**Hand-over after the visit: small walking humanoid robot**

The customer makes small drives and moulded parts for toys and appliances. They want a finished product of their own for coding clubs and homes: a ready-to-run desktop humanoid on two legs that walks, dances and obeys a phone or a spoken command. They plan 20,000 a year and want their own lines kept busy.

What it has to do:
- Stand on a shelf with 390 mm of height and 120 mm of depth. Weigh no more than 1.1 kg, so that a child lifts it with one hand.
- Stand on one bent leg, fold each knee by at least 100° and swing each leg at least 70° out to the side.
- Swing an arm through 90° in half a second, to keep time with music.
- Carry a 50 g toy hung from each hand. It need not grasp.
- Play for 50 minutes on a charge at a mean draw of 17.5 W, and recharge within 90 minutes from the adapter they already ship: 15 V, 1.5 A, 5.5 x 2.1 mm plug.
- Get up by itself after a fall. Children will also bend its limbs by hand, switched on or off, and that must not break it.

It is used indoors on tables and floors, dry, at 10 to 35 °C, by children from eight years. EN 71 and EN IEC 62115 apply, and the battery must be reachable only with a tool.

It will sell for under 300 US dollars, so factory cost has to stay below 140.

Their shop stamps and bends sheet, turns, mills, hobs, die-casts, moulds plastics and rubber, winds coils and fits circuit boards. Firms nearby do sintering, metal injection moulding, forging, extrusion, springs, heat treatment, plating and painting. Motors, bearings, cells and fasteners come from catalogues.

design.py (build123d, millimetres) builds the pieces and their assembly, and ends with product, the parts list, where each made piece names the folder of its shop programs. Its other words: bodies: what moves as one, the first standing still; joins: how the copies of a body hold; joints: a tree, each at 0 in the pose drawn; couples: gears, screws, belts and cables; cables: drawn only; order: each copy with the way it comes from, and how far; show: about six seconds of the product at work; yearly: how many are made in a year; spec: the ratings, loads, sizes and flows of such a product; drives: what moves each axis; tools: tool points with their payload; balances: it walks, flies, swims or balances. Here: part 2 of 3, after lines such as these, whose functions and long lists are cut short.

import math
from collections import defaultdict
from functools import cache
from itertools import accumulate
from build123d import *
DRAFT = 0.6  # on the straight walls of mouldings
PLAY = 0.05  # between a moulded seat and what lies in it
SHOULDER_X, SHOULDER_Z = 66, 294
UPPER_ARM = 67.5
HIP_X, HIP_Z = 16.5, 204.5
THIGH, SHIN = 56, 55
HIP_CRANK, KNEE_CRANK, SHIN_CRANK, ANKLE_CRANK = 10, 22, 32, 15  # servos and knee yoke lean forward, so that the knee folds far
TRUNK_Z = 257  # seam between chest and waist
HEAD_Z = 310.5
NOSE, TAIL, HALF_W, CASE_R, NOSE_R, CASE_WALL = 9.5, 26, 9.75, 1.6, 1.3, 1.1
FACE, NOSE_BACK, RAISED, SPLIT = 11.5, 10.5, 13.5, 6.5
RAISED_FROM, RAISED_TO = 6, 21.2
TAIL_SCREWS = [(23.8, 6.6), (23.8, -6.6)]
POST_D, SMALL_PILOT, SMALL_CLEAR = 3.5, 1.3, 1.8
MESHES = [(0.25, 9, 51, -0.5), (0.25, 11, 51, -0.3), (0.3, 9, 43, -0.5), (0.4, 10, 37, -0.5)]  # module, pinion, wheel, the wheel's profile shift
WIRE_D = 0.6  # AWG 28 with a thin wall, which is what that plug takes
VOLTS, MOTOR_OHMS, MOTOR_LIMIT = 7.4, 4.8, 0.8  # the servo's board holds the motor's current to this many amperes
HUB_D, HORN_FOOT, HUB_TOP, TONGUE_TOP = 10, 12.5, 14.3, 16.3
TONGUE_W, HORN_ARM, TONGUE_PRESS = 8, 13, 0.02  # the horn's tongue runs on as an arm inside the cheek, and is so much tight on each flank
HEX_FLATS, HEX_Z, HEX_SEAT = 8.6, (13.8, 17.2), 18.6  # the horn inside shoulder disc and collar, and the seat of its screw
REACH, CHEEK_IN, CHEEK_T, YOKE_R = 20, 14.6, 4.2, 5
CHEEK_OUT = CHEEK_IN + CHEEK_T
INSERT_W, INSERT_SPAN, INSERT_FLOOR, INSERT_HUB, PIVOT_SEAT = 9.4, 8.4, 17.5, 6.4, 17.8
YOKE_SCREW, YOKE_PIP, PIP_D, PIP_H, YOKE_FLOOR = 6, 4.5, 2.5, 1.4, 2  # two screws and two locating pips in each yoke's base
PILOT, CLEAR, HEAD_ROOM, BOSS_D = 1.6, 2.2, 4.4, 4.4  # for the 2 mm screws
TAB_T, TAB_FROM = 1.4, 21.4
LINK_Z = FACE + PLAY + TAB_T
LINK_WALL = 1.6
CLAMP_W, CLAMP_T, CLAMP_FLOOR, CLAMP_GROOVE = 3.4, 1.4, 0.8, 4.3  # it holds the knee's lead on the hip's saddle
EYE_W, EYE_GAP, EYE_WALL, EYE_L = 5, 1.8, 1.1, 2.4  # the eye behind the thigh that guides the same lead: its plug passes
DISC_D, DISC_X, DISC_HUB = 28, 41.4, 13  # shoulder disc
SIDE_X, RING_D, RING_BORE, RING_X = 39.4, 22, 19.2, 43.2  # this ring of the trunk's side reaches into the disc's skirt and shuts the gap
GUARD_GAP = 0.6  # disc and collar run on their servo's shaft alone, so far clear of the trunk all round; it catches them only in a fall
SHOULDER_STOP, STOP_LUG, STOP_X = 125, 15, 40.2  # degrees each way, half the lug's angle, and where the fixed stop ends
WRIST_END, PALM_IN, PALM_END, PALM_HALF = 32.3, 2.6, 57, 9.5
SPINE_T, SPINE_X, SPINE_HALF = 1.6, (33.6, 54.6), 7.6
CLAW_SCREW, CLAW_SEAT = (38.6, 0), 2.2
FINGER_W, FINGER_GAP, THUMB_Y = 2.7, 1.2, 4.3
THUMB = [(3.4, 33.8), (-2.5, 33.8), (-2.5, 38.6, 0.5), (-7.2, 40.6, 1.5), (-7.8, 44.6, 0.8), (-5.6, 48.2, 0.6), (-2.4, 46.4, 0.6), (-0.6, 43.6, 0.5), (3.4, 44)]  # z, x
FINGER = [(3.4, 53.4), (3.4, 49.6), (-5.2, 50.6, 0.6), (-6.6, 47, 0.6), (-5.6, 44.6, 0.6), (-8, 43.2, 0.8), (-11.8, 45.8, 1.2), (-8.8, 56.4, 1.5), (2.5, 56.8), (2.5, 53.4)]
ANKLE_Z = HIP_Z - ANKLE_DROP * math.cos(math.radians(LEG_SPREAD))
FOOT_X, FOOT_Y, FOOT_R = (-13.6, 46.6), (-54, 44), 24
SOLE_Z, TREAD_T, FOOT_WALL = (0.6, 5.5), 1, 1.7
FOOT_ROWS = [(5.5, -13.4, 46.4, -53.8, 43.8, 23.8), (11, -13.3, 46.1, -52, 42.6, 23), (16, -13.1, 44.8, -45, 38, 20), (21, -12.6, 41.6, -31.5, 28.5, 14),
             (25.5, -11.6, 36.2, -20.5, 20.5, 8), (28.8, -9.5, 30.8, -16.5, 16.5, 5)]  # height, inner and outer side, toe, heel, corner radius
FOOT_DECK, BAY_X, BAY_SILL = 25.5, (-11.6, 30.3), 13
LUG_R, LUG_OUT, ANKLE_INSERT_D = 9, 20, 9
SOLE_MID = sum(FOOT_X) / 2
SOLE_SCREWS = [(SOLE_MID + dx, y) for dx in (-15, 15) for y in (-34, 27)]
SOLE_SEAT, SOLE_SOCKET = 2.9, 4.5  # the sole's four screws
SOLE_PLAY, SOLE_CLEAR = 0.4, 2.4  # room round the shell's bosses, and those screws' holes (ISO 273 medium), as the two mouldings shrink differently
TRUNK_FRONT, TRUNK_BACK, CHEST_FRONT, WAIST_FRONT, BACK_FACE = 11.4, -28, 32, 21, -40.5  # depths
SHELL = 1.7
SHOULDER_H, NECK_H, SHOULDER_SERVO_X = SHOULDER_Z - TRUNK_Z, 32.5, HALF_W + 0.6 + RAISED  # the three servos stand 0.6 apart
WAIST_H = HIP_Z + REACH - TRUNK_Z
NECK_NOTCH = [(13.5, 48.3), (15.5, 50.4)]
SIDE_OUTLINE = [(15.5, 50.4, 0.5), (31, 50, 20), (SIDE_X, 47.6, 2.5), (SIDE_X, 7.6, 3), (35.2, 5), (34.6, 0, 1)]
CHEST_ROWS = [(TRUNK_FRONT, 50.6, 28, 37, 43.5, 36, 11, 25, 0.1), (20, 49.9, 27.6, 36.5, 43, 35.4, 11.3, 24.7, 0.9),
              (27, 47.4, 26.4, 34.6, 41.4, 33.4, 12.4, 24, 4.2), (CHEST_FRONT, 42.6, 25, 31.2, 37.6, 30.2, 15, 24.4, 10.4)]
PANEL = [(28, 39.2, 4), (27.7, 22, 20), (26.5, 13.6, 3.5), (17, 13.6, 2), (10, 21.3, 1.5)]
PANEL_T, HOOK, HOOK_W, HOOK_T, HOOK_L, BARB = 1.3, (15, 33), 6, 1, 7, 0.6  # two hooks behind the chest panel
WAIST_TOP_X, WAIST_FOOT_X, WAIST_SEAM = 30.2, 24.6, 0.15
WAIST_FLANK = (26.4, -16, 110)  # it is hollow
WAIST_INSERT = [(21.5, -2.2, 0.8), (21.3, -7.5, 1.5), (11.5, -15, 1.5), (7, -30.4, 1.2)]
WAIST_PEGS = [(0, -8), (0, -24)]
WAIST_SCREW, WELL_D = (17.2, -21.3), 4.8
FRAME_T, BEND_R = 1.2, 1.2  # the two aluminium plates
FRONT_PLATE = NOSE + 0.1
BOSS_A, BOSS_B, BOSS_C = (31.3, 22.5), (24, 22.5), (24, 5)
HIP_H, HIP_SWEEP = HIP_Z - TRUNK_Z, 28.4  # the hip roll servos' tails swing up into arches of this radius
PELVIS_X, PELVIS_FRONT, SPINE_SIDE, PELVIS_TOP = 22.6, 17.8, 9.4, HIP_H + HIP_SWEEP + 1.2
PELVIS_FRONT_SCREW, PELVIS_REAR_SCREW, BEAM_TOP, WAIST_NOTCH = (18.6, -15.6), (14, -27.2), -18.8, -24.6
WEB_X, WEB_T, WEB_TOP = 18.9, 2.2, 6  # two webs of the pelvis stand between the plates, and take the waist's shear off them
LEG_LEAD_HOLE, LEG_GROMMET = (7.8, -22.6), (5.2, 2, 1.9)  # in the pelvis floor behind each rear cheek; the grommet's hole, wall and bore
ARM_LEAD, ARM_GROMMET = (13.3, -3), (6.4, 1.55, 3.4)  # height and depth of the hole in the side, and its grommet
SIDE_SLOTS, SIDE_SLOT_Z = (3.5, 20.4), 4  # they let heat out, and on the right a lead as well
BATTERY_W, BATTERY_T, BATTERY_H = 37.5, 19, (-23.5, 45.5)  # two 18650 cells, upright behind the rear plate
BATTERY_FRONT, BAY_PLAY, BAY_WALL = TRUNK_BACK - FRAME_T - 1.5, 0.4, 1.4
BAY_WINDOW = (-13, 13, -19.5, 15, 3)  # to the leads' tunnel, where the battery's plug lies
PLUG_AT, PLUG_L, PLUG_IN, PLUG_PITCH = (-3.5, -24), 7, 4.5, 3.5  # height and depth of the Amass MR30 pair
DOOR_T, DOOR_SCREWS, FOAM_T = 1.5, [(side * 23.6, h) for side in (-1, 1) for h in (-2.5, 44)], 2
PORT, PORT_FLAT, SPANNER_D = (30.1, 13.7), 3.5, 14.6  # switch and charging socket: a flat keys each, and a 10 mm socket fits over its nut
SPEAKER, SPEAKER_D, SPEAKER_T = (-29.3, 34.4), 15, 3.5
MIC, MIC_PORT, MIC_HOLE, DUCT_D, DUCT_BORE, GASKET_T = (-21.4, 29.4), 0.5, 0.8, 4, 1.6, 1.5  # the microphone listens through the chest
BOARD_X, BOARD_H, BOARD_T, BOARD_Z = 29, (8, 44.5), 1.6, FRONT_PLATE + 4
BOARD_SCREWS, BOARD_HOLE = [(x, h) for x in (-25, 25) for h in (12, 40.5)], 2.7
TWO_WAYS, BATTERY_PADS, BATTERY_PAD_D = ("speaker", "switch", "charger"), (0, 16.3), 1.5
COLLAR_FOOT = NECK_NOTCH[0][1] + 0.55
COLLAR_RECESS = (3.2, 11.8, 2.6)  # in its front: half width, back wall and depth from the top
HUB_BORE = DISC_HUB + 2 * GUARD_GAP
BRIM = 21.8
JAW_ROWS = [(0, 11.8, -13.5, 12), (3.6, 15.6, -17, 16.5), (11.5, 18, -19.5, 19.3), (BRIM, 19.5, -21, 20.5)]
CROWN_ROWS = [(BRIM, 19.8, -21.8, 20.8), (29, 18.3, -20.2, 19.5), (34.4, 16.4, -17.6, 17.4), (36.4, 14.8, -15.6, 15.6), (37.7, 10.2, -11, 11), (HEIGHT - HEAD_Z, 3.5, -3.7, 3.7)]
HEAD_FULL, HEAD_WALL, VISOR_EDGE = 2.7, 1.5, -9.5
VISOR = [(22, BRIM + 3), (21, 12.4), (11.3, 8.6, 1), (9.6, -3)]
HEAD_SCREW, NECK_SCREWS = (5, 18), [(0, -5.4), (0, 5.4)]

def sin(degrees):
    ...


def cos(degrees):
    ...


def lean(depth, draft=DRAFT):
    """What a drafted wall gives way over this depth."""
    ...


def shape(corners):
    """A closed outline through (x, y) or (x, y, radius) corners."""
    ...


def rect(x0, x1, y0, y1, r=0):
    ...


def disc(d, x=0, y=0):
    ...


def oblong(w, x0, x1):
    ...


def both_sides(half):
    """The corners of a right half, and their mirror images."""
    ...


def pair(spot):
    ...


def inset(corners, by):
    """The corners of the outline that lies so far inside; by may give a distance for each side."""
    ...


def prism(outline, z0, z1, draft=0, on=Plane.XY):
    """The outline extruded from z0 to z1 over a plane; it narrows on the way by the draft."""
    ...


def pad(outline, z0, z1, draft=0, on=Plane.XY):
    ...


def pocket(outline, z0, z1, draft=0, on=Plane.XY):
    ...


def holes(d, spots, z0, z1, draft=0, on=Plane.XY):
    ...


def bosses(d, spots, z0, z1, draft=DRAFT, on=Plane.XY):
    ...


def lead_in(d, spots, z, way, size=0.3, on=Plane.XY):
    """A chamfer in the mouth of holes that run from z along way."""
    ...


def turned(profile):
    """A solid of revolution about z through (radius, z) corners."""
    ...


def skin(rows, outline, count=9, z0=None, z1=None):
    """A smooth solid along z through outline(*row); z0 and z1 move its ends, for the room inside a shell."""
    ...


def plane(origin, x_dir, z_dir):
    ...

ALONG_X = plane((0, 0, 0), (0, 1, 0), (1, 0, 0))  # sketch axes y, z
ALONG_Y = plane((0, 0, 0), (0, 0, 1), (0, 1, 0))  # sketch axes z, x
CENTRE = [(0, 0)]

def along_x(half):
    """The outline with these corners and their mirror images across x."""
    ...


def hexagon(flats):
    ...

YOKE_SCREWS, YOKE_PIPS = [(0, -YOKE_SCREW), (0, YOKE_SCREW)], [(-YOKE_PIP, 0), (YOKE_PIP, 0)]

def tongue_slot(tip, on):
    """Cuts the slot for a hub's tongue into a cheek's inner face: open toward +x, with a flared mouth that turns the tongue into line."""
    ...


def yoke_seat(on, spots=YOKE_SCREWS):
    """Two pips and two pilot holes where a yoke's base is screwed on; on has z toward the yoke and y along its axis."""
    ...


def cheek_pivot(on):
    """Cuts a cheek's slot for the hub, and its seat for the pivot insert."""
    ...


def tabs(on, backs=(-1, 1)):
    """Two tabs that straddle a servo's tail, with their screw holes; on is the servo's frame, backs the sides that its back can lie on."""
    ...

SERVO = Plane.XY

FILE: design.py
@cache
def make_lead_clamp():
    """Lies under a tab screw, and squeezes three wires flat onto the saddle's side; z = 0 is its underside."""
    with BuildPart() as clamp:
        pad(oblong(CLAMP_W, 0, CLAMP_GROOVE + 0.9), 0, CLAMP_T, 2)
        half, depth = 1.5 * WIRE_D + PLAY, WIRE_D - PLAY
        pocket(shape([(0, CLAMP_GROOVE - half - 0.1), (depth, CLAMP_GROOVE - half, 0.2), (depth, CLAMP_GROOVE + half, 0.2), (0, CLAMP_GROOVE + half + 0.1)]), -CLAMP_W, CLAMP_W, on=ALONG_Y)
        pocket(rect(-CLAMP_W, 1.7, -CLAMP_W, CLAMP_W), CLAMP_FLOOR, CLAMP_T)
        holes(SMALL_CLEAR, CENTRE, 0, CLAMP_T)
    return clamp.part


ARM_LINK_END = UPPER_ARM - REACH
ARM_LINK_SEAT = plane((ARM_LINK_END, 0, 0), (0, 0, -1), (1, 0, 0))


@cache
def make_arm_link():
    """A hollow link from the shoulder roll servo's tail to the elbow yoke; drawn in the servo's frame."""
    start, floor = TAIL + PLAY, ARM_LINK_END - LINK_WALL
    with BuildPart() as link:
        pad(rect(-HALF_W, HALF_W, -LINK_Z, LINK_Z, 1), start, ARM_LINK_END, DRAFT, ALONG_X)
        pocket(rect(LINK_WALL - HALF_W, HALF_W - LINK_WALL, LINK_WALL - LINK_Z, LINK_Z - LINK_WALL, 1), start, floor, DRAFT, ALONG_X)
        bosses(BOSS_D + 0.4, [(y, z) for z, y in YOKE_SCREWS], floor, ARM_LINK_END - 5.8, on=ALONG_X)
        tabs(SERVO, [-1])
        yoke_seat(ARM_LINK_SEAT)
    return link.part


def leaning(origin, angle, way=1):
    """A servo's frame in a leg link's side view (x down, y forward): its tail points down or up, and forward by the angle."""
    return plane(origin, (way * cos(angle), sin(angle), 0), (0, 0, 1))


def spot(frame, x, y, r=0):
    return (*tuple(frame.from_local_coords((x, y, 0)))[:2], r)


def cored(profile, walls, window, z0, z1):
    """Cuts a drafted pocket along x whose floor follows the link's profile."""
    add(prism(shape(inset(profile, walls)), -LINK_Z, LINK_Z) & prism(window, z0, z1, 1.5, ALONG_X), mode=Mode.SUBTRACT)


HIP_SERVO, KNEE_SERVO = leaning((0, 0, 0), HIP_CRANK), leaning((THIGH, 0, 0), KNEE_CRANK, -1)
RIDGES = [(1.3, 0), (3.1, 2.4), (4.7, 2.4)]  # the steps on the coupler's front: beyond the hip servo's tail, and ahead of its flank
COUPLER = [spot(HIP_SERVO, TAIL + PLAY, -HALF_W), spot(HIP_SERVO, TAIL + PLAY, HALF_W, 0.5), *(spot(HIP_SERVO, TAIL + x, HALF_W + y, 0.4) for x, y in RIDGES),
           spot(KNEE_SERVO, TAIL + 5.6, -HALF_W, 1), spot(KNEE_SERVO, TAIL + PLAY, -HALF_W), spot(KNEE_SERVO, TAIL + PLAY, HALF_W), spot(HIP_SERVO, TAIL + 1.7, -HALF_W)]
EYE_X, EYE_Y = COUPLER[0][0] + 0.02, COUPLER[0][1] - 0.3 - EYE_GAP / 2


@cache
def make_thigh_coupler():
    """The wedge between the tails of hip pitch and knee servo; x down from the hip, y forward."""
    plain = [c[:2] for c in COUPLER]
    with BuildPart() as coupler:
        pad(shape(COUPLER), -LINK_Z, LINK_Z)
        for z0, z1 in ((0.6, FACE - 0.8), (0.8 - FACE, -0.6)):
            cored([*plain[:2], *plain[5:8]], [1.5, 1.9, 1.5, -1, -1], rect(6.5, 16.4, z0, z1, 1), 40, 22)
        eye = lambda wall: rect(EYE_Y - EYE_GAP / 2 - wall, EYE_Y + EYE_GAP / 2 + wall, -EYE_W / 2 - wall, EYE_W / 2 + wall, 0.6 + wall)
        pad(eye(EYE_WALL), EYE_X, EYE_X + EYE_L, DRAFT, ALONG_X)
        pocket(eye(0), EYE_X, EYE_X + EYE_L, on=ALONG_X)
        tabs(HIP_SERVO)
        tabs(KNEE_SERVO)
    return coupler.part


ANKLE_SERVO = leaning((SHIN * -cos(SHIN_CRANK), SHIN * -sin(SHIN_CRANK), 0), ANKLE_CRANK + SHIN_CRANK)
SHIN_SEAT = plane((-REACH, 0, 0), (0, 1, 0), (1, 0, 0))
SHIN_LINK = [(-REACH, -HALF_W + 0.6, 0), (-REACH, HALF_W - 0.2, 0.5), spot(ANKLE_SERVO, TAIL + 14.4, HALF_W, 1.5), spot(ANKLE_SERVO, TAIL + PLAY, HALF_W), spot(ANKLE_SERVO, TAIL + PLAY, -HALF_W), spot(ANKLE_SERVO, TAIL + 2, -HALF_W, 1)]


@cache
def make_shin():
    """From the knee yoke back to the ankle pitch servo's tail; drawn in the yoke's frame, y forward."""
    plain = [(-REACH, SHIN_LINK[4][1]), *(c[:2] for c in SHIN_LINK[1:5])]
    with BuildPart() as shin:
        pad(shape(SHIN_LINK), -LINK_Z, LINK_Z)
        for z0, z1 in ((1.6, FACE - 0.4), (0.4 - FACE, -1.6)):
            cored(plain, [-1, *[LINK_WALL] * 4], rect(-7.4, 7.4, z0, z1, 1), 1 - REACH, -40)
        for z in (-YOKE_SCREW, YOKE_SCREW):
            add(prism(shape(inset(plain, [0, *[0.5] * 4])), -LINK_Z, LINK_Z) & prism(disc(BOSS_D + 0.3, 0, z), -40, -REACH, DRAFT, ALONG_X))
        cored(plain, [LINK_WALL + 0.4, 0, 0, -1, 0], rect(-13.6, -8.4, 0.8 - FACE, FACE - 0.8, 1), -36, -REACH)
        tabs(ANKLE_SERVO)
        yoke_seat(SHIN_SEAT)
    return shin.part


HUB_FOOT = HEX_Z[0] + 0.1


def drive_socket(top):
    """Cuts what a hexagonal horn and its screw need in a disc or collar; heights as on the servo."""
    pocket(hexagon(HEX_FLATS - 2 * TONGUE_PRESS), *HEX_Z, 1)
    lead_in(HEX_FLATS, CENTRE, HUB_FOOT, 1)
    holes(CLEAR, CENTRE, HUB_FOOT, top)
    holes(HEAD_ROOM, CENTRE, top, HEX_SEAT)


DISC_FOOT, DISC_TOP = DISC_X - SHOULDER_SERVO_X, SHOULDER_X - REACH - SHOULDER_SERVO_X


def sector(r, half):
    """A piece of a disc, so many degrees to each side of +x."""
    start, end = ((r * cos(half), way * r * sin(half), 0) for way in (-1, 1))
    return Face(Wire([Edge.make_line((0, 0, 0), start), Edge.make_three_point_arc(start, (r, 0, 0), end), Edge.make_line(end, (0, 0, 0))]))


@cache
def make_shoulder_disc():
    """On the shoulder pitch horn; its skirt laps over the trunk's ring, and a lug on its hub is the arm's stop. Drawn in the servo's frame."""
    r, ceiling, skirt = DISC_D / 2, RING_X + GUARD_GAP - SHOULDER_SERVO_X, RING_D + 2 * GUARD_GAP
    with BuildPart() as part:
        add(turned([(0, DISC_FOOT), (r, DISC_FOOT), (r - 0.1, DISC_TOP - 1.5, 1), (r - 1.6, DISC_TOP), (0, DISC_TOP)]))
        holes(skirt, CENTRE, DISC_FOOT, ceiling)
        lead_in(skirt, CENTRE, DISC_FOOT, 1)
        bosses(DISC_HUB + 0.1, CENTRE, ceiling, HUB_FOOT)
        pad(sector(RING_BORE / 2 - GUARD_GAP, STOP_LUG) - disc(DISC_HUB - 1), ceiling, CHEEK_IN, DRAFT)
        bosses(BOSS_D + 0.4, YOKE_SCREWS, ceiling, STOP_X + GUARD_GAP - SHOULDER_SERVO_X)
        drive_socket(DISC_TOP)
        yoke_seat(Plane.XY.offset(DISC_TOP))
    return part.part


@cache
def make_wrist():
    """Wrist plate and palm, on the elbow servo's tail; drawn in that servo's frame, z outboard."""
    start = TAIL + PLAY
    back = shape([(0, start), (7.6, start), (10.3, 45, 110), (8.2, PALM_END + 3), (0, PALM_END + 3)])
    palm_outline = [(WRIST_END - 3, -PALM_HALF + 0.6, 0), (44, -PALM_HALF, 100), (PALM_END, -PALM_HALF + 0.4, 3.5)]
    with BuildPart() as palm:
        pad(along_x(palm_outline), PALM_IN, 12, 2)
        add(prism(back, -12, 12, on=ALONG_Y), mode=Mode.INTERSECT)
        fillet([e for e in palm.edges() if min((e @ 0).Z, (e @ 1).Z) > 6 and abs(e.center().Y) + 9 * (e.center().X > PALM_END - 1) > 6], 2)
    with BuildPart() as wrist:
        for end in (LINK_Z, -LINK_Z):
            pad(shape([(start, -HALF_W - 0.15), (WRIST_END, -HALF_W - 0.15, 0.8), (WRIST_END, HALF_W + 0.15, 0.8), (start, HALF_W + 0.15)]), PALM_IN, end, DRAFT)
        pad(rect(start, start + 1, -HALF_W + 0.4, HALF_W - 0.4), -LINK_Z, LINK_Z)
        add(palm.part)
        for z0, z1 in ((-FACE + 0.6, -4.2), (-3, 3), (4.2, FACE - 0.6)):
            pocket(rect(LINK_WALL - HALF_W, HALF_W - LINK_WALL, z0, z1, 1), start, WRIST_END - 1.9, 2, ALONG_X)
        tabs(SERVO, [-1])
        add(prism(rect(SPINE_X[0] - 0.1, SPINE_X[1] + 0.1, -SPINE_HALF - 0.1, SPINE_HALF + 0.1, 0.3), PALM_IN, 12, 1) & prism(Pos(-2.1, 0) * back, -12, 12, on=ALONG_Y), mode=Mode.SUBTRACT)
        bosses(BOSS_D, [CLAW_SCREW], 8.3, PALM_IN + SPINE_T)
        pad(rect(SPINE_X[1] - 5, SPINE_X[1] - 3.8, -SPINE_HALF - 0.3, SPINE_HALF + 0.3), 7.9, PALM_IN + SPINE_T, DRAFT)
        holes(PILOT, [CLAW_SCREW], PALM_IN, CLAW_SEAT + 6.5)
    return wrist.part


FINGERS = [THUMB_Y - k * (FINGER_GAP + FINGER_W) for k in (1, 2, 3)]


def finger_gaps():
    return [prism(rect(40, 60, y + FINGER_W - 0.15, y + FINGER_W + FINGER_GAP + 0.15), -14, PALM_IN + 0.3, DRAFT) for y in FINGERS]


@cache
def make_right_claw():
    """Thumb and three curled fingers on a spine that closes the palm; y forward."""
    with BuildPart() as claw:
        for end in (SPINE_HALF, -SPINE_HALF):
            pad(rect(PALM_IN, PALM_IN + SPINE_T, *SPINE_X), THUMB_Y, end, DRAFT, ALONG_Y)
        pad(shape(THUMB), THUMB_Y, SPINE_HALF, 2, ALONG_Y)
        add(prism(shape(FINGER), THUMB_Y - FINGER_GAP, FINGERS[-1], DRAFT, ALONG_Y).cut(*finger_gaps()[1:]))
        bosses(BOSS_D, [CLAW_SCREW], PALM_IN + 0.5, CLAW_SEAT)
        holes(CLEAR, [CLAW_SCREW], CLAW_SEAT, PALM_IN + SPINE_T)
    return claw.part


def mirrored(part, about=Plane.YZ):
    with BuildPart() as other:
        add(mirror(part, about, mode=Mode.PRIVATE))
    return other.part


@cache
def make_left_claw():
    return mirrored(make_right_claw(), Plane.XZ)


def foot_skin(less=0.0, z0=None, z1=None):
    return skin(FOOT_ROWS, lambda x0, x1, y0, y1, r: rect(x0 + less, x1 - less, y0 + less, y1 - less, r - less), 11, z0, z1)


def lug_frame(side):
    """A lug's pivot as a cheek: z outward along the ankle roll axis, x up."""
    return plane((0, 0, ANKLE_Z), (0, 0, 1), (0, side, 0))


@cache
def make_left_foot_shell():
    rim = SOLE_Z[1]
    with BuildPart() as frame:
        # Walls round the servo's bay, the sole's bosses and a bed under the pivots hang from the dome.
        pad(rect(BAY_X[0] - 1.4, BAY_X[1] + 1.6, -CHEEK_IN - 1.8, CHEEK_IN + 1.8, 2), FOOT_DECK, rim, DRAFT)
        bosses(BOSS_D + 0.5, SOLE_SCREWS, FOOT_DECK, rim)
        pad(rect(-5, 5, -32, 32), FOOT_DECK, ANKLE_Z - ANKLE_INSERT_D / 2 - FOOT_WALL, DRAFT)
        add(foot_skin(0.8, rim - 0.5, FOOT_ROWS[-1][0] - 1.4), mode=Mode.INTERSECT)
    with BuildPart() as shell:
        add(foot_skin())
        pocket(rect(FOOT_X[0] - 1, BAY_X[1] - 1.8, *FOOT_Y), FOOT_DECK, ANKLE_Z + 10)
        add(foot_skin(FOOT_WALL, rim - 0.3, FOOT_ROWS[-1][0] - 2.2) - prism(rect(FOOT_X[0] - 1, BAY_X[1] + 1, *FOOT_Y), FOOT_DECK - FOOT_WALL, ANKLE_Z + 10), mode=Mode.SUBTRACT)
        add(frame.part)
        bosses(BOSS_D, SOLE_SCREWS, rim, SOLE_SOCKET)
        for side in (-1, 1):
            on = lug_frame(side)
            with BuildSketch() as lug:
                with BuildLine():
                    flank = Polyline((LUG_R * sin(3), LUG_R * cos(3)), (-2.4, LUG_R + 0.14), (-2.4, -LUG_R - 0.14), (LUG_R * sin(3), -LUG_R * cos(3)))
                    ThreePointArc(flank @ 1, (LUG_R, 0), flank @ 0)
                make_face()
            with BuildPart(mode=Mode.PRIVATE) as ear:
                pad(lug.face(), CHEEK_IN, LUG_OUT)
                add(prism(rect(-HUB_D, HUB_D, 0, LUG_OUT), -2.4, LUG_R + 1, 2, ALONG_X), mode=Mode.INTERSECT)
            add(on.location * ear.part)
            # A pad under the lug holds the slot for the horn's arm.
            pad(rect(-7, 7, *sorted((side * CHEEK_IN, side * (LUG_OUT - 1.4)))), ANKLE_Z - 2, ANKLE_Z - HORN_ARM - 1.8, 1.5)
        pocket(rect(*BAY_X, -CHEEK_IN - 0.2, CHEEK_IN + 0.2, 0.6), ANKLE_Z + LUG_R + 0.5, rim - 0.5, DRAFT)
        pocket(rect(FOOT_X[0] - 1, BAY_X[0] + 2, -CHEEK_IN + 1, CHEEK_IN - 1, 0), ANKLE_Z + 3, BAY_SILL, 3)
        for side in (-1, 1):
            on = lug_frame(side)
            tongue_slot(LUG_R, on)
            holes(ANKLE_INSERT_D + 0.75, CENTRE, 40, INSERT_FLOOR, DRAFT, on)
            holes(INSERT_HUB + 0.1, CENTRE, TONGUE_TOP, LUG_OUT, on=on)
        holes(PILOT, SOLE_SCREWS, SOLE_SOCKET, SOLE_SEAT + 8.6)
    return shell.part


@cache
def make_right_foot_shell():
    return mirrored(make_left_foot_shell())


def sole_outline(less):
    return rect(FOOT_X[0] - SOLE_MID + less, FOOT_X[1] - SOLE_MID - less, FOOT_Y[0] + less, FOOT_Y[1] - less, FOOT_R - less)


SOLE_HOLES = [(x - SOLE_MID, y) for x, y in SOLE_SCREWS]
TREAD_INSET, TREAD_HOLE = 3.5, 6


@cache
def make_sole():
    low, high = SOLE_Z
    floor = TREAD_T + 1.5
    with BuildPart() as sole:
        pad(sole_outline(0), high, low, 3)
        chamfer(sole.edges().group_by(Axis.Z)[0], 0.7)
        pocket(sole_outline(2), high, floor, 3)
        pocket(sole_outline(TREAD_INSET - 0.2), low, TREAD_T)
        for y in (SOLE_HOLES[0][1], -CHEEK_IN - 1, CHEEK_IN + 1, SOLE_HOLES[1][1]):
            half = FOOT_X[1] - SOLE_MID - (1.2 if abs(y) < 20 else 2.2)
            pad(rect(-half, half, y - 0.6, y + 0.6), floor, high, DRAFT)
        for y0, y1 in ((FOOT_Y[0] + 1.2, -CHEEK_IN - 1), (CHEEK_IN + 1, FOOT_Y[1] - 1.2)):
            pad(rect(-0.6, 0.6, y0, y1), floor, high - 0.5, DRAFT)
        bosses(7.2, SOLE_HOLES, floor, high)
        holes(BOSS_D + SOLE_PLAY, SOLE_HOLES, high, SOLE_SOCKET)
        holes(HEAD_ROOM, SOLE_HOLES, low, SOLE_SEAT)
        holes(SOLE_CLEAR, SOLE_HOLES, low, high)
    return sole.part


@cache
def make_tread():
    with BuildPart() as tread:
        pad(sole_outline(TREAD_INSET), 0, TREAD_T)
        holes(TREAD_HOLE, SOLE_HOLES, 0, TREAD_T)
    return tread.part


# ---- Trunk and head ----
UPWARD = plane((0, 0, 0), (1, 0, 0), (0, 1, 0))  # sketch axes: x and backward
REAR_PLATE = TRUNK_BACK - FRAME_T
SIDE_BOSSES = [BOSS_A, BOSS_B, BOSS_C]
SIDE_WINDOW = [(-1, 46.4), (27, 46.4, 3), (34.2, 40, 4), (34, 14, 4), (26.8, 1.6, 1), (20, 1.6), (20, -1), (-1, -1)]


SIDE_TOP = NECK_NOTCH[0][1] + 0.2
SIDE = [(0.05, SIDE_TOP), (NECK_NOTCH[0][0], SIDE_TOP), *SIDE_OUTLINE, (0.05, 0)]
SIDE_HOLES = [(HUB_BORE, (SHOULDER_H, 0)), (ARM_GROMMET[0], ARM_LEAD)]
SHOULDER = plane((0, SHOULDER_H, 0), (0, 1, 0), (1, 0, 0))  # sketch axes: up and forward from the shoulder pitch axis
SIDE_PILOT = 7.5


def side_rooms():
    """The room inside a trunk side, the gap in its floor through which the leads hang, and a relief for the shoulder servo's back and screws."""
    room = inset(SIDE, [1.45, 1.5, SHELL, 1.4, ARM_GROMMET[1], SHELL, SHELL, SHELL, -3])
    relief = rect(SIDE_X - 3, SIDE_X - 1.1, SHOULDER_H - HALF_W + 0.3, SHOULDER_H + HALF_W - 1, 0.8)
    return [prism(shape(room), TRUNK_BACK, FRONT_PLATE, DRAFT), prism(rect(-1, 20.6, -1, 4), TRUNK_BACK, TRUNK_FRONT, DRAFT), prism(relief, TRUNK_BACK, 0.5 - RAISED_FROM, DRAFT)]


def side_slot(h):
    return Pos(h, SIDE_SLOT_Z) * Rot(0, 0, 90) * oblong(2.6, -2, 2)


@cache
def make_left_trunk_side():
    """The black flank: it spaces the two frame plates, guards shoulder disc and collar, and is the arm's stop."""
    shelf = SHOULDER_H - HALF_W - PLAY
    with BuildPart() as side:
        pad(shape(SIDE), TRUNK_BACK, TRUNK_FRONT, DRAFT)
        bosses(RING_D, CENTRE, SIDE_X - 3, RING_X - 0.3, 0, SHOULDER)
        bosses(RING_D, CENTRE, RING_X - 0.3, RING_X, 45, SHOULDER)
        holes(RING_BORE + 0.1, CENTRE, RING_X, STOP_X, DRAFT, SHOULDER)
        pocket(sector(RING_BORE / 2, SHOULDER_STOP + STOP_LUG), STOP_X + 0.1, SIDE_X - 3, DRAFT, SHOULDER)
        add(side_rooms(), mode=Mode.SUBTRACT)
        pocket(shape(SIDE_WINDOW), FRONT_PLATE - 1, TRUNK_FRONT)
        # A shelf under the shoulder pitch servo and two ribs over it take its torque off the rear plate's tab.
        pad(rect(14, 38.2, shelf - 1.8, shelf), FRONT_PLATE, TRUNK_BACK + 7, DRAFT)
        for x in (19, 29):
            pad(rect(x - 0.8, x + 0.8, 2 * SHOULDER_H - shelf, SIDE_TOP + 0.8), FRONT_PLATE, TRUNK_BACK + 7, DRAFT)
        bosses(BOSS_D + 0.7, SIDE_BOSSES, FRONT_PLATE, TRUNK_BACK)
        for x, h in SIDE_BOSSES:
            low, high, end = (h, shelf - 0.5, TRUNK_BACK + 7) if h > 10 else (0.8, h, TRUNK_BACK)
            pad(rect(x - 1.4, x + 1.4, low, high), FRONT_PLATE, end, DRAFT)
        for end, way in ((FRONT_PLATE, -1), (TRUNK_BACK, 1)):
            holes(PILOT + 0.1, SIDE_BOSSES, end, end + way * SIDE_PILOT, DRAFT)
        for d, spot_ in SIDE_HOLES:
            holes(d, [spot_], 36, RING_X, on=ALONG_X)
        for h in SIDE_SLOTS:
            pocket(side_slot(h), 31.5 if h < 10 else 36, 41, on=ALONG_X)
        holes(HUB_BORE, CENTRE, SIDE_TOP - 3, SIDE_TOP + 0.5, on=UPWARD)
    return side.part


@cache
def make_right_trunk_side():
    return mirrored(make_left_trunk_side())


FRONT_PLATE_OUTLINE = [(26.6, 45.9, 3), (33.7, 39.7, 4), (33.6, 16, 2), (28.8, 8, 2), (27, 2.3, 1), (19.5, 2.3, 1), (19.5, -6, 1), (22, -9, 1), (22, BEAM_TOP + 0.3, 1.5)]
FRONT_PLATE_WINDOWS = [(-14.6, 14.6, -12, 19.5, 3), (-10, 10, 35, 43, 2)]  # for the leads, and behind the aerial
FRONT_PLATE_HOLES = [*(s for spot_ in (*SIDE_BOSSES, PELVIS_FRONT_SCREW) for s in pair(spot_))]
STANDOFF_D, STANDOFF_L = 4.2, 4  # self-clinching: the sheet flows into the groove under their heads, which are not drawn


@cache
def make_front_plate():
    with BuildPart() as plate:
        pad(shape(both_sides(FRONT_PLATE_OUTLINE)), 0, FRAME_T)
        for window in FRONT_PLATE_WINDOWS:
            pocket(rect(*window), 0, FRAME_T)
        holes(CLEAR, FRONT_PLATE_HOLES, 0, FRAME_T)
        holes(STANDOFF_D, BOARD_SCREWS, 0, FRAME_T)
    return plate.part


@cache
def make_grommet():
    """Edge strip that lines the lead window."""
    window = lambda less: rect(*(v + less * way for v, way in zip(FRONT_PLATE_WINDOWS[0], (1, -1, 1, -1, -1))))
    with BuildPart() as strip:
        pad(window(-0.8), -0.5, FRAME_T + 0.5)
        pocket(window(0.6), -0.5, FRAME_T + 0.5)
        add(prism(window(-1), 0, FRAME_T) - prism(window(0), 0, FRAME_T), mode=Mode.SUBTRACT)
    return strip.part


def lead_grommet(hole, wall, bore):
    """A split rubber grommet that is squeezed onto its leads by the hole that it snaps into; z = 0 is the wall's outer face."""
    r = hole / 2
    with BuildPart() as grommet:
        add(turned([(bore / 2, -wall - 1.4), (r - 0.4, -wall - 1.4), (r + 0.6, -wall - 0.4), (r + 0.6, -wall), (r, -wall), (r, 0), (r + 0.9, 0), (r + 0.9, 0.9, 0.5), (bore / 2, 0.9, 0.5)]))
    return grommet.part


TAB_LEG = -TAB_FROM - TRUNK_BACK  # from the rear plate's face to a tab's tip
TAB_HALF = HALF_W - 0.2

SHOULDER_TAB, NECK_TAB = SHOULDER_SERVO_X + FACE, NECK_H + FACE  # the tabs' inner faces
REAR_PLATE_HOLES = [*(s for spot_ in (*SIDE_BOSSES, PELVIS_REAR_SCREW) for s in pair(spot_))]
TUNNEL_X = 17.8  # the leads lie between the plates, and are reached through this opening
TUNNEL = [(TUNNEL_X, NECK_H - FACE + 2, 1.5), (TUNNEL_X, PELVIS_TOP - 0.2, 1)]
VENT_D, PLATE_VENT = 7, (18, SHOULDER_H - 1)  # behind the shoulder servos
REAR_PLATE_OUTLINE = [(SHOULDER_TAB - 8, NECK_TAB - BEND_R), (SHOULDER_TAB - 5, SHOULDER_H + TAB_HALF - 0.4), (SHOULDER_TAB - BEND_R, SHOULDER_H + TAB_HALF - 0.4),
                      (SHOULDER_TAB - BEND_R, 19.6, 1), (22.4, 19.6, 1), (22.4, 7.8, 1), (27.5, 7.8, 1), (27.5, 1, 1), (24.5, -2, 1), (22.6, WAIST_H + 2.2, 1.5)]


def bent_tab(on, half):
    """A tab bent forward from the rear plate; on has its origin in the corner of the two inner faces, x forward and y into the plate."""
    r, t = BEND_R, FRAME_T
    pad(shape([(TAB_LEG, 0), (0, 0, r), (0, r + 0.5), (-t, r + 0.5), (-t, -t, r + t), (TAB_LEG, -t)]), -half, half, on=on)
    holes(SMALL_CLEAR, [(-x - TRUNK_BACK, y) for x, y in TAIL_SCREWS], -t, t, on=plane(on.origin, on.x_dir, -on.y_dir).offset(t / 2))


@cache
def make_rear_plate():
    """Holds each of the three trunk servos by one tab on its gear case, so that none has to fit between two bends; z = 0 is its front face."""
    with BuildPart() as plate:
        pad(shape(both_sides(REAR_PLATE_OUTLINE)), -FRAME_T, 0)
        pocket(shape(both_sides(TUNNEL)), -FRAME_T, 0)
        holes(CLEAR, REAR_PLATE_HOLES, -FRAME_T, 0)
        holes(VENT_D, pair(PLATE_VENT), -FRAME_T, 0)
        for side in (-1, 1):
            bent_tab(plane((side * SHOULDER_TAB, SHOULDER_H, 0), (0, 0, 1), (0, -side, 0)), TAB_HALF - 0.4)
        bent_tab(plane((0, NECK_TAB, 0), (0, 0, 1), (1, 0, 0)), TAB_HALF)
    return plate.part


def hip_frame(side, way):
    """A hip cheek's pivot: x down, z outward along the roll axis."""
    return plane((side * HIP_X, HIP_H, 0), (0, -1, 0), (0, 0, way))


def hip_cheek(half):
    r = half - lean(REACH)
    with BuildSketch() as outline:
        with BuildLine():
            flanks = Polyline((r * sin(DRAFT), r * cos(DRAFT)), (-REACH, half), (-REACH, -half), (r * sin(DRAFT), -r * cos(DRAFT)))
            ThreePointArc(flanks @ 1, (r, 0), flanks @ 0)
        make_face()
    with BuildPart() as cheek:
        pad(outline.face(), CHEEK_IN - 0.2, CHEEK_OUT)
        fillet([e for e in cheek.edges().group_by(Axis.Z)[-1] if e.center().X > 1 - REACH], 1.4)
        pocket(shape([(PELVIS_FRONT, -REACH), (CHEEK_OUT + 0.1, 2.2 - REACH), (CHEEK_OUT + 0.1, -REACH)]), -half, half, on=ALONG_Y)
    return cheek.part


def hip_room(side):
    """What a hip roll servo sweeps, from 10 degrees in to 80 out."""
    low, high = HIP_H - HALF_W - 1, HIP_H + HIP_SWEEP
    faces = shape([(-CHEEK_IN + 0.08, high), (CHEEK_IN - 0.08, high), (CHEEK_IN + 0.2, low), (-CHEEK_IN - 0.2, low)])
    inboard = shape([(side * x, h) for x, h in ((SPINE_SIDE + lean(10), high), (50, high), (50, low), (0, low), (0, WAIST_H), (SPINE_SIDE, WAIST_H))])
    return prism(disc(2 * HIP_SWEEP, side * HIP_X, HIP_H), -CHEEK_OUT, CHEEK_OUT) & prism(inboard, -CHEEK_OUT, CHEEK_OUT) & prism(faces, -50, 50, on=plane((0, 0, 0), (0, 0, -1), (1, 0, 0)))


@cache
def make_pelvis():
    """Joins the feet of the two plates; the four cheeks of the hip roll joints hang from it."""
    floor, back, front, wall = WAIST_H + LEG_GROMMET[1], -TRUNK_BACK, -PELVIS_FRONT, 1.7
    with BuildPart() as pelvis:
        pad(rect(-PELVIS_X, PELVIS_X, -CHEEK_IN + 0.1, back), WAIST_H, PELVIS_TOP, DRAFT, UPWARD)
        pad(rect(-WAIST_FOOT_X, WAIST_FOOT_X, CHEEK_IN - 0.2, back), WAIST_H, WAIST_NOTCH - 0.2, DRAFT, UPWARD)
        pad(rect(-21, 21, front, 1 - CHEEK_IN), WAIST_H, PELVIS_TOP, DRAFT, UPWARD)
        pocket(rect(wall - SPINE_SIDE, SPINE_SIDE - wall, -CHEEK_IN + 0.4, back - wall, 1), PELVIS_TOP, floor, 1, UPWARD)
        pocket(rect(-3.5, 3.5, front - 1, front + 1.9), WAIST_H, PELVIS_TOP, on=UPWARD)
        for side in (-1, 1):
            across = lambda x0, x1: sorted((side * x0, side * x1))
            block = lambda x, z0, z1, h0, h1: pad(rect(*across(x - 2.3, x + 2.3), -z0, -z1), h0, h1, DRAFT, UPWARD)
            pocket(rect(*across(SPINE_SIDE - 0.5, WAIST_FOOT_X - wall), CHEEK_IN + wall, back - wall, 1), PELVIS_TOP, floor, 1, UPWARD)
            lead_x, lead_z = LEG_LEAD_HOLE
            pocket(rect(*across(lead_x - 3, lead_x + 3.7), CHEEK_IN + wall + 0.3, back - wall - 0.1, 0.5), PELVIS_TOP, floor, 1, UPWARD)
            holes(LEG_GROMMET[0], [(side * lead_x, -lead_z)], WAIST_H, floor, on=UPWARD)
            # The web's edges lie on both plates; it is hollowed at the top, where it carries little.
            web_outline = [(floor, TRUNK_BACK), (WEB_TOP, TRUNK_BACK), (WEB_TOP, TRUNK_BACK + 5, 2), (-12, (TRUNK_BACK + FRONT_PLATE) / 2, 6), (WEB_TOP, FRONT_PLATE - 5, 2), (WEB_TOP, FRONT_PLATE), (floor, FRONT_PLATE)]
            add(prism(rect(*across(WEB_X - WEB_T / 2, WEB_X + WEB_T / 2), -FRONT_PLATE - 1, back + 1), floor, WEB_TOP, 0.5, UPWARD) & prism(shape(web_outline), -PELVIS_X, PELVIS_X, on=ALONG_X))
            block(PELVIS_REAR_SCREW[0], TRUNK_BACK + 8.4, TRUNK_BACK + 1, floor, PELVIS_REAR_SCREW[1] + 2.4)
            block(WAIST_SCREW[0], PELVIS_FRONT - 0.1, FRONT_PLATE - 1, PELVIS_TOP, BEAM_TOP)
            block(PELVIS_FRONT_SCREW[0], FRONT_PLATE + 0.05, FRONT_PLATE - 8.4, PELVIS_TOP, PELVIS_FRONT_SCREW[1] + 2.4)
            # A rib braces each front post.
            pad(rect(*across(14.9, 16.7), 7.4 - FRONT_PLATE, 8), PELVIS_TOP, BEAM_TOP - 0.4, DRAFT, UPWARD)
            for way in (-1, 1):
                add(hip_frame(side, way).location * hip_cheek(HALF_W - (way < 0)))  # the rear ones are narrower, to pass the leads
            add(hip_room(side), mode=Mode.SUBTRACT)
            for way in (-1, 1):
                cheek_pivot(hip_frame(side, way))
        holes(PILOT, pair(WAIST_SCREW), PELVIS_FRONT, PELVIS_FRONT - 7.5)
        holes(PILOT, pair(PELVIS_FRONT_SCREW), FRONT_PLATE + 0.1, FRONT_PLATE - 7.4)
        holes(PILOT, pair(PELVIS_REAR_SCREW), TRUNK_BACK, TRUNK_BACK + 7.4)
    return pelvis.part


def chest_skin(less=0.0, z0=None, z1=None):
    def outline(top, top_x, wide, shoulder, flank, rib, foot_x, foot):
        return shape(inset(both_sides([(top_x, top, 7), (wide, shoulder, 7), (flank, rib, 8), (foot_x, foot, 3)]), less))
    return skin(CHEST_ROWS, outline, 9, z0, z1)


def neck_notch(grown=0.0):
    (x0, low), (x1, high) = NECK_NOTCH
    return shape(both_sides([(x0 + grown / 2, low - grown), (x1 + (x1 - x0) * 2 + grown / 2, high + (high - low) * 2 - grown)]))


def wells(spots, mouth, seat, floor, wall=1.2):
    """Screw wells from a shell's outer face down to what it is screwed to."""
    way = math.copysign(1, floor - mouth)
    bosses(WELL_D + 2 * wall, spots, mouth + way * 0.4, floor)
    holes(WELL_D, spots, mouth, seat, DRAFT)
    holes(CLEAR, spots, seat, floor)


PLATE_FACE, BOARD_FACE = FRONT_PLATE + FRAME_T, BOARD_Z + BOARD_T
WELL_FLOOR, WAIST_SEAT = 1.5, PELVIS_FRONT + 1.3


@cache
def make_chest_shell():
    seat = CHEST_FRONT - PANEL_T
    with BuildPart() as chest:
        add(chest_skin())
        pocket(neck_notch(), CHEST_FRONT, TRUNK_FRONT, DRAFT)
        room = chest_skin(SHELL, TRUNK_FRONT - 0.2, CHEST_FRONT - SHELL) - prism(neck_notch(SHELL), CHEST_FRONT, TRUNK_FRONT - 1, DRAFT)
        add(room - prism(shape(inset(both_sides(PANEL), -1.4)), CHEST_FRONT, seat - 1.4), mode=Mode.SUBTRACT)
        pocket(shape(inset(both_sides(PANEL), -0.1)), CHEST_FRONT, seat)
        wells(pair(BOSS_B), seat, PLATE_FACE + WELL_FLOOR, PLATE_FACE)
        for side in (-1, 1):
            x0, x1 = sorted((side * (HOOK[0] - HOOK_T - BARB - 0.2), side * (HOOK[0] + 0.1)))
            low, high = HOOK[1] - HOOK_W / 2 - 0.3, HOOK[1] + HOOK_W / 2 + 0.3
            pad(rect(x0 - 1.2, x1 + 1.2, low - 1.2, high + 1.2), seat - 1, seat - HOOK_L, DRAFT)
            pocket(rect(x0, x1, low, high), seat - HOOK_L, seat, -DRAFT)
        bosses(DUCT_D + 0.3, [MIC], seat - 1, BOARD_FACE + 0.7 * GASKET_T)
        holes(DUCT_BORE + 0.3, [MIC], seat, BOARD_FACE, DRAFT)
    return chest.part


def panel(outline):
    """A black panel; z = 0 is its back."""
    with BuildPart() as part:
        pad(shape(both_sides(outline)), 0, PANEL_T + 0.2, 2)
        chamfer(part.edges().group_by(Axis.Z)[-1], 0.35)
    return part.part


@cache
def make_chest_panel():
    """Hides the chest's two screws; its hooks let go at about 20 N, so that a suction cup lifts it off."""
    x, ramp = HOOK[0], 0.1 - HOOK_L
    hook = [(0, x - HOOK_T), (0, x), (ramp, x), (ramp - BARB, x + BARB), (ramp - BARB - 0.3, x + BARB), (ramp - 2, x - 0.2), (ramp - 2, x - HOOK_T + 0.15)]
    with BuildPart() as part:
        add(panel(PANEL))
        for side in (-1, 1):
            pad(shape([(z, side * across) for z, across in hook]), HOOK[1] - HOOK_W / 2, HOOK[1] + HOOK_W / 2, on=ALONG_Y)
        holes(MIC_HOLE, [MIC], 0, PANEL_T + 0.2)
    return part.part


GASKET = (-2.2, 2.2, -2.2, 2.2, 1.8)


@cache
def make_microphone_gasket():
    """Seals the chest's duct to the microphone's hole in the main board."""
    with BuildPart() as gasket:
        pad(rect(*GASKET), 0, GASKET_T)
        holes(DUCT_BORE, CENTRE, 0, GASKET_T)
    return gasket.part


@cache
def make_waist_insert():
    with BuildPart() as part:
        add(panel(WAIST_INSERT))
        bosses(PIP_D, WAIST_PEGS, 0, -3, 0)
        chamfer(part.edges().group_by(Axis.Z)[0], 0.3)
    return part.part


WAIST_OUTLINE = both_sides([(WAIST_TOP_X, -WAIST_SEAM), WAIST_FLANK, (WAIST_FOOT_X + 0.3, WAIST_H + 0.02)])


def waist_room():
    """The room between the side walls, open above and below, and the notches over the hips."""
    notch = shape([(-WAIST_TOP_X, WAIST_NOTCH + 0.3), (WAIST_TOP_X, WAIST_NOTCH + 0.3), (WAIST_TOP_X, WAIST_H - 2), (-WAIST_TOP_X, WAIST_H - 2)])
    return [prism(shape(inset(WAIST_OUTLINE, [SHELL, SHELL, -3] * 2)), TRUNK_BACK, PELVIS_FRONT + 0.15, DRAFT), prism(notch, TRUNK_BACK, CHEEK_IN + 0.2, DRAFT)]


@cache
def make_waist_cover():
    seat = WAIST_FRONT - PANEL_T
    with BuildPart() as cover:
        pad(shape(WAIST_OUTLINE), TRUNK_BACK, WAIST_FRONT, DRAFT)
        chamfer([e for e in cover.edges().group_by(Axis.Z)[-1] if abs(e.center().X) > 10], 3.2)
        add(waist_room(), mode=Mode.SUBTRACT)
        pocket(shape(inset(WAIST_OUTLINE, SHELL + 0.7)), PELVIS_FRONT, seat - 1.3, 40)
        pocket(shape(inset(both_sides(WAIST_INSERT), -0.1)), WAIST_FRONT, seat)
        for side in (-1, 1):
            # A sloping facet over each hip.
            facet = Face(Wire.make_polygon([(side * 9.4, WAIST_H - 0.4, WAIST_FRONT + 0.01), (side * 13, WAIST_H + 7.4, WAIST_FRONT + 0.01), (side * 25, WAIST_H - 0.4, WAIST_FRONT - 1.3)]))
            add(Solid.extrude(facet, (0, 0, 3)), mode=Mode.SUBTRACT)
        wells(pair(WAIST_SCREW), WAIST_FRONT, WAIST_SEAT, PELVIS_FRONT - 0.1)
        bosses(5, WAIST_PEGS, seat - 1, seat - 3.4)
        holes(PIP_D + 0.15, WAIST_PEGS, seat, seat - 3.4)
    return cover.part


BACK_OUTLINE = both_sides([(31, 50.2, 20), (39.4, 47.6, 4), (39.4, 7.6, 4), (WAIST_TOP_X + 0.3, 0.5, 4), (*WAIST_FLANK[:2], 80), (WAIST_FOOT_X + 0.3, WAIST_H, 3.5)])
DOOR_FLOOR = BATTERY_FRONT - BATTERY_T - 0.7 * FOAM_T
VENTS = [(SPEAKER[1] + 2.6 * k, math.sqrt(36 - (2.6 * k) ** 2)) for k in range(-2, 3)]


def battery_bay(wall=0.0):
    more = BAY_PLAY + wall
    return rect(-BATTERY_W / 2 - more, BATTERY_W / 2 + more, BATTERY_H[0] - more, BATTERY_H[1] + more, 2.2 + wall)


def toward_bay(x, h, half):
    """An ear or rib that ties a screw to the wall of the battery's bay."""
    return rect(*sorted((math.copysign(BATTERY_W / 2 - half, x), x + math.copysign(half, x))), h - half, h + half, half - 0.1)


def keyed(d, flat):
    """A panel part's neck, or its hole: a circle with one flat, toward +y."""
    with BuildSketch() as sketch:
        Circle(d / 2)
        with Locations((0, flat - d)):
            Rectangle(2 * d, 2 * d, mode=Mode.INTERSECT)
    return sketch.face()


@cache
def make_back_shell():
    # The back, with the battery's bay, the loudspeaker's grille, switch and charging socket
    inner, screw_wells = BACK_FACE + SHELL, pair(BOSS_B) + pair(BOSS_C)
    with BuildPart() as back:
        pad(shape(BACK_OUTLINE), TRUNK_BACK, BACK_FACE, 2)
        fillet(back.edges().group_by(Axis.Z)[0], 2.4)
        pocket(shape(inset(BACK_OUTLINE, SHELL)), TRUNK_BACK, inner, 2)
        pad(battery_bay(BAY_WALL), inner - 0.5, REAR_PLATE - 0.1, DRAFT)
        for x, h in DOOR_SCREWS:
            pad(toward_bay(x, h, BOSS_D / 2 + 0.1), inner - 0.5, BACK_FACE + 6.8, DRAFT)
        for x, h in screw_wells:
            pad(toward_bay(x, h, 2.4), inner - 0.5, REAR_PLATE - 0.6, DRAFT)
        wells(screw_wells, BACK_FACE, REAR_PLATE - WELL_FLOOR, REAR_PLATE, 1.1)
        bosses(SPEAKER_D + 3, [SPEAKER], inner - 0.2, inner + 2)
        pocket(battery_bay(), BACK_FACE, BATTERY_FRONT, DRAFT)
        pocket(rect(*BAY_WINDOW), BATTERY_FRONT, REAR_PLATE)
        holes(PILOT, DOOR_SCREWS, BACK_FACE, BACK_FACE + 5.6)
        for place in pair(PORT):
            pocket(Pos(*place) * keyed(8.1, PORT_FLAT + PLAY), BACK_FACE, inner)
        holes(SPANNER_D, pair(PORT), REAR_PLATE, inner, 0.5)
        holes(SPEAKER_D + 0.15, [SPEAKER], inner, inner + 2)
        for h, half in VENTS:
            for x, _ in pair(SPEAKER):  # the second grille lets the charger's heat out
                pocket(Pos(x, h) * oblong(1.3, 0.7 - half, half - 0.7), BACK_FACE, inner)
    return back.part


@cache
def make_battery_door():
    """A cup over the pack, which stands half out of its bay to be gripped. The robot lies on it, clear of the power button; z = 0 is its rim."""
    floor = DOOR_FLOOR - BACK_FACE
    with BuildPart() as room:
        pad(battery_bay(), 0, floor, DRAFT)
        fillet(room.edges().group_by(Axis.Z)[0], 2)
    with BuildPart() as door:
        pad(battery_bay(DOOR_T), 0, floor - DOOR_T, DRAFT)
        fillet(door.edges().group_by(Axis.Z)[0], 2 + DOOR_T)
        for x, h in DOOR_SCREWS:
            pad(toward_bay(x, h, 2.7), 0, -DOOR_T, 2)
        add(room.part, mode=Mode.SUBTRACT)
        holes(CLEAR, DOOR_SCREWS, 0, -DOOR_T)
    return door.part


FOAM_PAD = (-12, 12, -9, 31, 3)


@cache
def make_battery_pad():
    with BuildPart() as foam:
        pad(rect(*FOAM_PAD), 0, FOAM_T)
    return foam.part


@cache
def make_battery():
    """Two cells side by side, with the protection board on their ends, in a shrink sleeve; z = 0 is its front."""
    with BuildPart() as pack:
        pad(Pos(0, BATTERY_T / 2) * oblong(BATTERY_T, (BATTERY_T - BATTERY_W) / 2, (BATTERY_W - BATTERY_T) / 2), *BATTERY_H, on=UPWARD)
        fillet([edge for end in pack.faces().filter_by(Axis.Y) for edge in end.edges()], 1.5)
    return pack.part


def mr30(more=0.0):
    """The keyed outline of an MR30 plug."""
    x, y = PLUG_PITCH + 1.7 + more, 1.8 + more
    return shape([(x, y), (x, -y), (1.2 - x, -y), (-x, 1.2 - y), (-x, y - 1.2), (1.2 - x, y)])


@cache
def make_battery_plug():
    with BuildPart() as plug:
        pad(mr30(0.8), 0, -PLUG_L)
        pad(mr30(), 0, PLUG_IN)
    return plug.part


@cache
def make_battery_socket():
    with BuildPart() as socket:
        pad(mr30(0.8), 0, PLUG_IN + 4)
        pocket(mr30(-0.01), 0, PLUG_IN)
    return socket.part


@cache
def make_speaker():
    r = SPEAKER_D / 2
    with BuildPart() as speaker:
        add(turned([(0, 0.8), (r - 1.2, 0.4), (r - 1.2, 0), (r, 0), (r, 2), (4.5, 2.4), (4.5, SPEAKER_T), (0, SPEAKER_T)]))
    return speaker.part


@cache
def make_charge_socket():
    with BuildPart() as socket:
        add(turned([(0, -13), (3.25, -13), (3.25, -8), (4, -8), (4, 0), (5, 0), (5, 2), (2.85, 2), (2.85, -7), (1, -7), (1, 0.5), (0, 0.5)]))
        pocket(rect(-5, 5, -5, -PORT_FLAT), 0, -8)
    return socket.part


@cache
def make_power_switch():
    with BuildPart() as switch:
        add(turned([(0, -14), (3.25, -14), (3.25, -9), (4, -9), (4, 0), (5, 0), (5, 1), (4.4, 1.6), (3, 1.6), (3, 3.4, 0.5), (0, 3.4)]))
        pocket(rect(-5, 5, -5, -PORT_FLAT), 0, -9)
    return switch.part


@cache
def make_panel_nut():
    with BuildPart() as nut:
        with BuildSketch():
            RegularPolygon(5, 6, major_radius=False, rotation=30)
            Circle(4, mode=Mode.SUBTRACT)
        extrude(amount=2)
    return nut.part


MAIN_BOARD = both_sides([(BOARD_X, BOARD_H[1], 2), (BOARD_X, BOSS_B[1] + 4.2, 0.6), (BOSS_B[0] - 4.2, BOSS_B[1] + 4.2, 3.5), (BOSS_B[0] - 4.2, BOSS_B[1] - 4.2, 3.5), (BOARD_X, BOSS_B[1] - 4.2, 0.6), (BOARD_X, BOARD_H[0], 3)])


@cache
def make_main_board():
    with BuildPart() as board:
        pad(shape(MAIN_BOARD), 0, BOARD_T)
        holes(BOARD_HOLE, BOARD_SCREWS, 0, BOARD_T)
        holes(MIC_PORT, [MIC], 0, BOARD_T)
        holes(BATTERY_PAD_D, [(BATTERY_PADS[0] + pole * PLUG_PITCH, BATTERY_PADS[1]) for pole in (-1, 0, 1)], 0, BOARD_T)
    return board.part


NECK_Z = TRUNK_Z + NECK_H
COLLAR_TOP = HEAD_Z - NECK_Z


@cache
def make_collar():
    """Drawn in the neck servo's frame; its hub turns freely in the trunk's top."""
    foot = COLLAR_FOOT - NECK_H
    with BuildPart() as collar:
        add(turned([(0, HUB_FOOT), (DISC_HUB / 2 - 0.06, HUB_FOOT), (DISC_HUB / 2, foot), (8.2, foot), (8.3, COLLAR_TOP - 1.8), (10, COLLAR_TOP - 1.8), (12.2, foot), (13.2, foot),
                    (14.2, foot + 1.6), (11.4, COLLAR_TOP - 1), (11, COLLAR_TOP), (0, COLLAR_TOP)]))
        pocket(rect(-COLLAR_RECESS[0], COLLAR_RECESS[0], -DISC_D, -COLLAR_RECESS[1], 0.4), COLLAR_TOP, COLLAR_TOP - COLLAR_RECESS[2], 3)
        drive_socket(COLLAR_TOP)
        yoke_seat(Plane.XY.offset(COLLAR_TOP), NECK_SCREWS)
    return collar.part


def head_ring(half, front, back):
    """A level section of the head: fuller than an ellipse."""
    full = lambda v: math.copysign(abs(v) ** (2 / HEAD_FULL), v)
    turns = [(k + 0.5) * 15 + 90 for k in range(24)]
    return Face(Wire([Edge.make_spline([Vector(half * full(cos(t)), (front + back) / 2 + (back - front) / 2 * full(sin(t))) for t in turns], periodic=True, parameters=list(range(25)))]))


def head_skin(rows, less=0.0, z0=None, z1=None):
    return skin(rows, lambda half, front, back: head_ring(half - less, front + less, back - less), 9 if rows is JAW_ROWS else 15, z0, z1)


FRONTWARD = plane((0, 0, 0), (1, 0, 0), (0, -1, 0))  # sketch axes x, z
VISOR_PLANE = plane((0, VISOR_EDGE, BRIM / 2), (1, 0, 0), (0, -cos(1), sin(1)))
HEAD_SCREW_SEAT, CROWN_TONGUE = 19.2, (12.8, 17.5)


def visor_window(grown=0.0):
    """The T of the visor, carried forward from an edge that leans back a little for the mould."""
    return prism(Pos(0, -BRIM / 2) * shape(inset(both_sides(VISOR), -grown)), PLAY * bool(grown), 15, 2, VISOR_PLANE)


@cache
def make_jaw():
    """The lower helmet with its cheek pieces; z up from the collar."""
    with BuildPart() as jaw:
        add(head_skin(JAW_ROWS))
        room = head_skin(JAW_ROWS, HEAD_WALL, YOKE_FLOOR, BRIM + 0.2)
        add(room - prism(rect(-HEAD_SCREW[0] - 2.6, HEAD_SCREW[0] + 2.6, CROWN_TONGUE[1] + 0.05, 25), 8, BRIM + 1, DRAFT), mode=Mode.SUBTRACT)
        add(visor_window(), mode=Mode.SUBTRACT)
        holes(CLEAR, NECK_SCREWS, 0, YOKE_FLOOR)
        holes(PIP_D + 0.12, YOKE_PIPS, 0, YOKE_FLOOR)
        holes(CLEAR, pair(HEAD_SCREW), -25, -15, on=FRONTWARD)
        holes(HEAD_ROOM - 0.2, pair(HEAD_SCREW), -25, -HEAD_SCREW_SEAT, on=FRONTWARD)
    return jaw.part


@cache
def make_crown():
    top = CROWN_ROWS[-1][0]
    with BuildPart() as inside:
        # Two tongues take the screws from behind; two lips register in the jaw.
        for x, _ in pair(HEAD_SCREW):
            pad(rect(x - 2.25, x + 2.25, CROWN_TONGUE[0] - 0.2, CROWN_TONGUE[1] + 0.15), top, BRIM, DRAFT)
            pad(rect(*sorted((math.copysign(16.4, x), math.copysign(19, x))), -3, 3), top, BRIM, DRAFT)
        add(head_skin(CROWN_ROWS, 0.9, BRIM - 0.3, top - 0.8), mode=Mode.INTERSECT)
    with BuildPart() as crown:
        add(head_skin(CROWN_ROWS))
        add(head_skin(CROWN_ROWS, HEAD_WALL + 0.2, BRIM - 0.2, top - HEAD_WALL), mode=Mode.SUBTRACT)
        add(inside.part)
        for x, z in pair(HEAD_SCREW):
            pad(rect(x - 2.05, x + 2.05, CROWN_TONGUE[0], CROWN_TONGUE[1] - 0.05), BRIM, z - 2.4, DRAFT)
            pad(rect(*sorted((math.copysign(16.6, x), math.copysign(17.65, x))), -2.7, 2.7), BRIM, BRIM - 1.5)
        holes(PILOT, pair(HEAD_SCREW), -CROWN_TONGUE[1], 0.3 - CROWN_TONGUE[0], on=FRONTWARD)
    return crown.part


def visor_room(less=0.0):
    return head_skin(JAW_ROWS, HEAD_WALL + 1.25 - less, YOKE_FLOOR + 1.2 - less, BRIM + 0.5)


@cache
def make_visor():
    with BuildPart() as visor:
        add(head_skin(JAW_ROWS, 0.3, -0.2, BRIM + 0.3) & visor_window(-0.05))
        # A rim behind the jaw's edge traps it.
        add(head_skin(JAW_ROWS, HEAD_WALL + 0.08, YOKE_FLOOR + 0.06, BRIM + 0.25) & visor_window(1.5))
        add(visor_room(), mode=Mode.SUBTRACT)
        add(prism(rect(-25, 25, 0.02, BRIM - 0.02), -VISOR_EDGE - 2, 25, DRAFT, FRONTWARD), mode=Mode.INTERSECT)
    return visor.part


# ---- Layout: every copy with its place and body, the joints, and the order in which it goes together ----
places, bodies = defaultdict(list), defaultdict(list, trunk=[])
joins, joints, couples, drives, cables, order = [], [], [], [], [], []
X, Y, Z = Vector(1, 0, 0), Vector(0, 1, 0), Vector(0, 0, 1)
FORWARD = -Y
RATIO = math.prod(large / small for _, small, large, _ in MESHES)  # 464 : 1
MOTOR_CONSTANT, MOTOR_RPM, EFFICIENCY = 0.0035, 20000, 0.7  # N m an ampere, and unloaded at 7.4 V
MOTOR_HEAT, MOTOR_RISE, COPPER = 0.7, 65, 0.00393  # watts that the winding can lose for ever in its shut case, its rise then, and its resistance's gain a kelvin
RATED_AMPS = math.sqrt(MOTOR_HEAT / (MOTOR_OHMS * (1 + COPPER * MOTOR_RISE)))  # 0.34 in the hot winding


def xyz(v):
    return [round(c, 4) for c in v]


def put(piece, frame, body):
    places[piece].append(frame.location)
    bodies[body].append(name := f"{piece}-{len(places[piece])}")
    return name


def at(frame, x=0, y=0, z=0, turn=0, flip=False):
    """A frame within a frame: shifted, turned about z, or upside down."""
    return plane(frame.from_local_coords((x, y, z)), frame.x_dir * cos(turn) + frame.y_dir * sin(turn), -frame.z_dir if flip else frame.z_dir)


def step(copies, way=None, travel=20):
    copies = [copies] if isinstance(copies, str) else list(copies)
    return {"put": copies} if way is None else {"put": copies, "from": xyz(way), "travel": travel}


def group(name, steps):
    order.append({"group": name, "steps": steps})
    return "@" + name


def screws(piece, frame, spots, z, body, flip=False, travel=20):
    """Puts screws in along the frame's z, and gives their step."""
    return step([put(piece, at(frame, x, y, z, flip=flip), body) for x, y in spots], -frame.z_dir if flip else frame.z_dir, travel)


def connector(frame, board, body, ways=3):
    """A socket soldered to a board, and what puts a lead's plug into it."""
    kind = "Bus" if ways == 3 else "Lead"
    joins.append([socket := put(f"{kind} socket", frame, body), board, "solder"])

    def plug():
        joins.append([name := put(f"{kind} plug", frame, body), socket, "press"])  # it holds by its sprung contacts
        return step(name, frame.z_dir, 12)
    return socket, plug
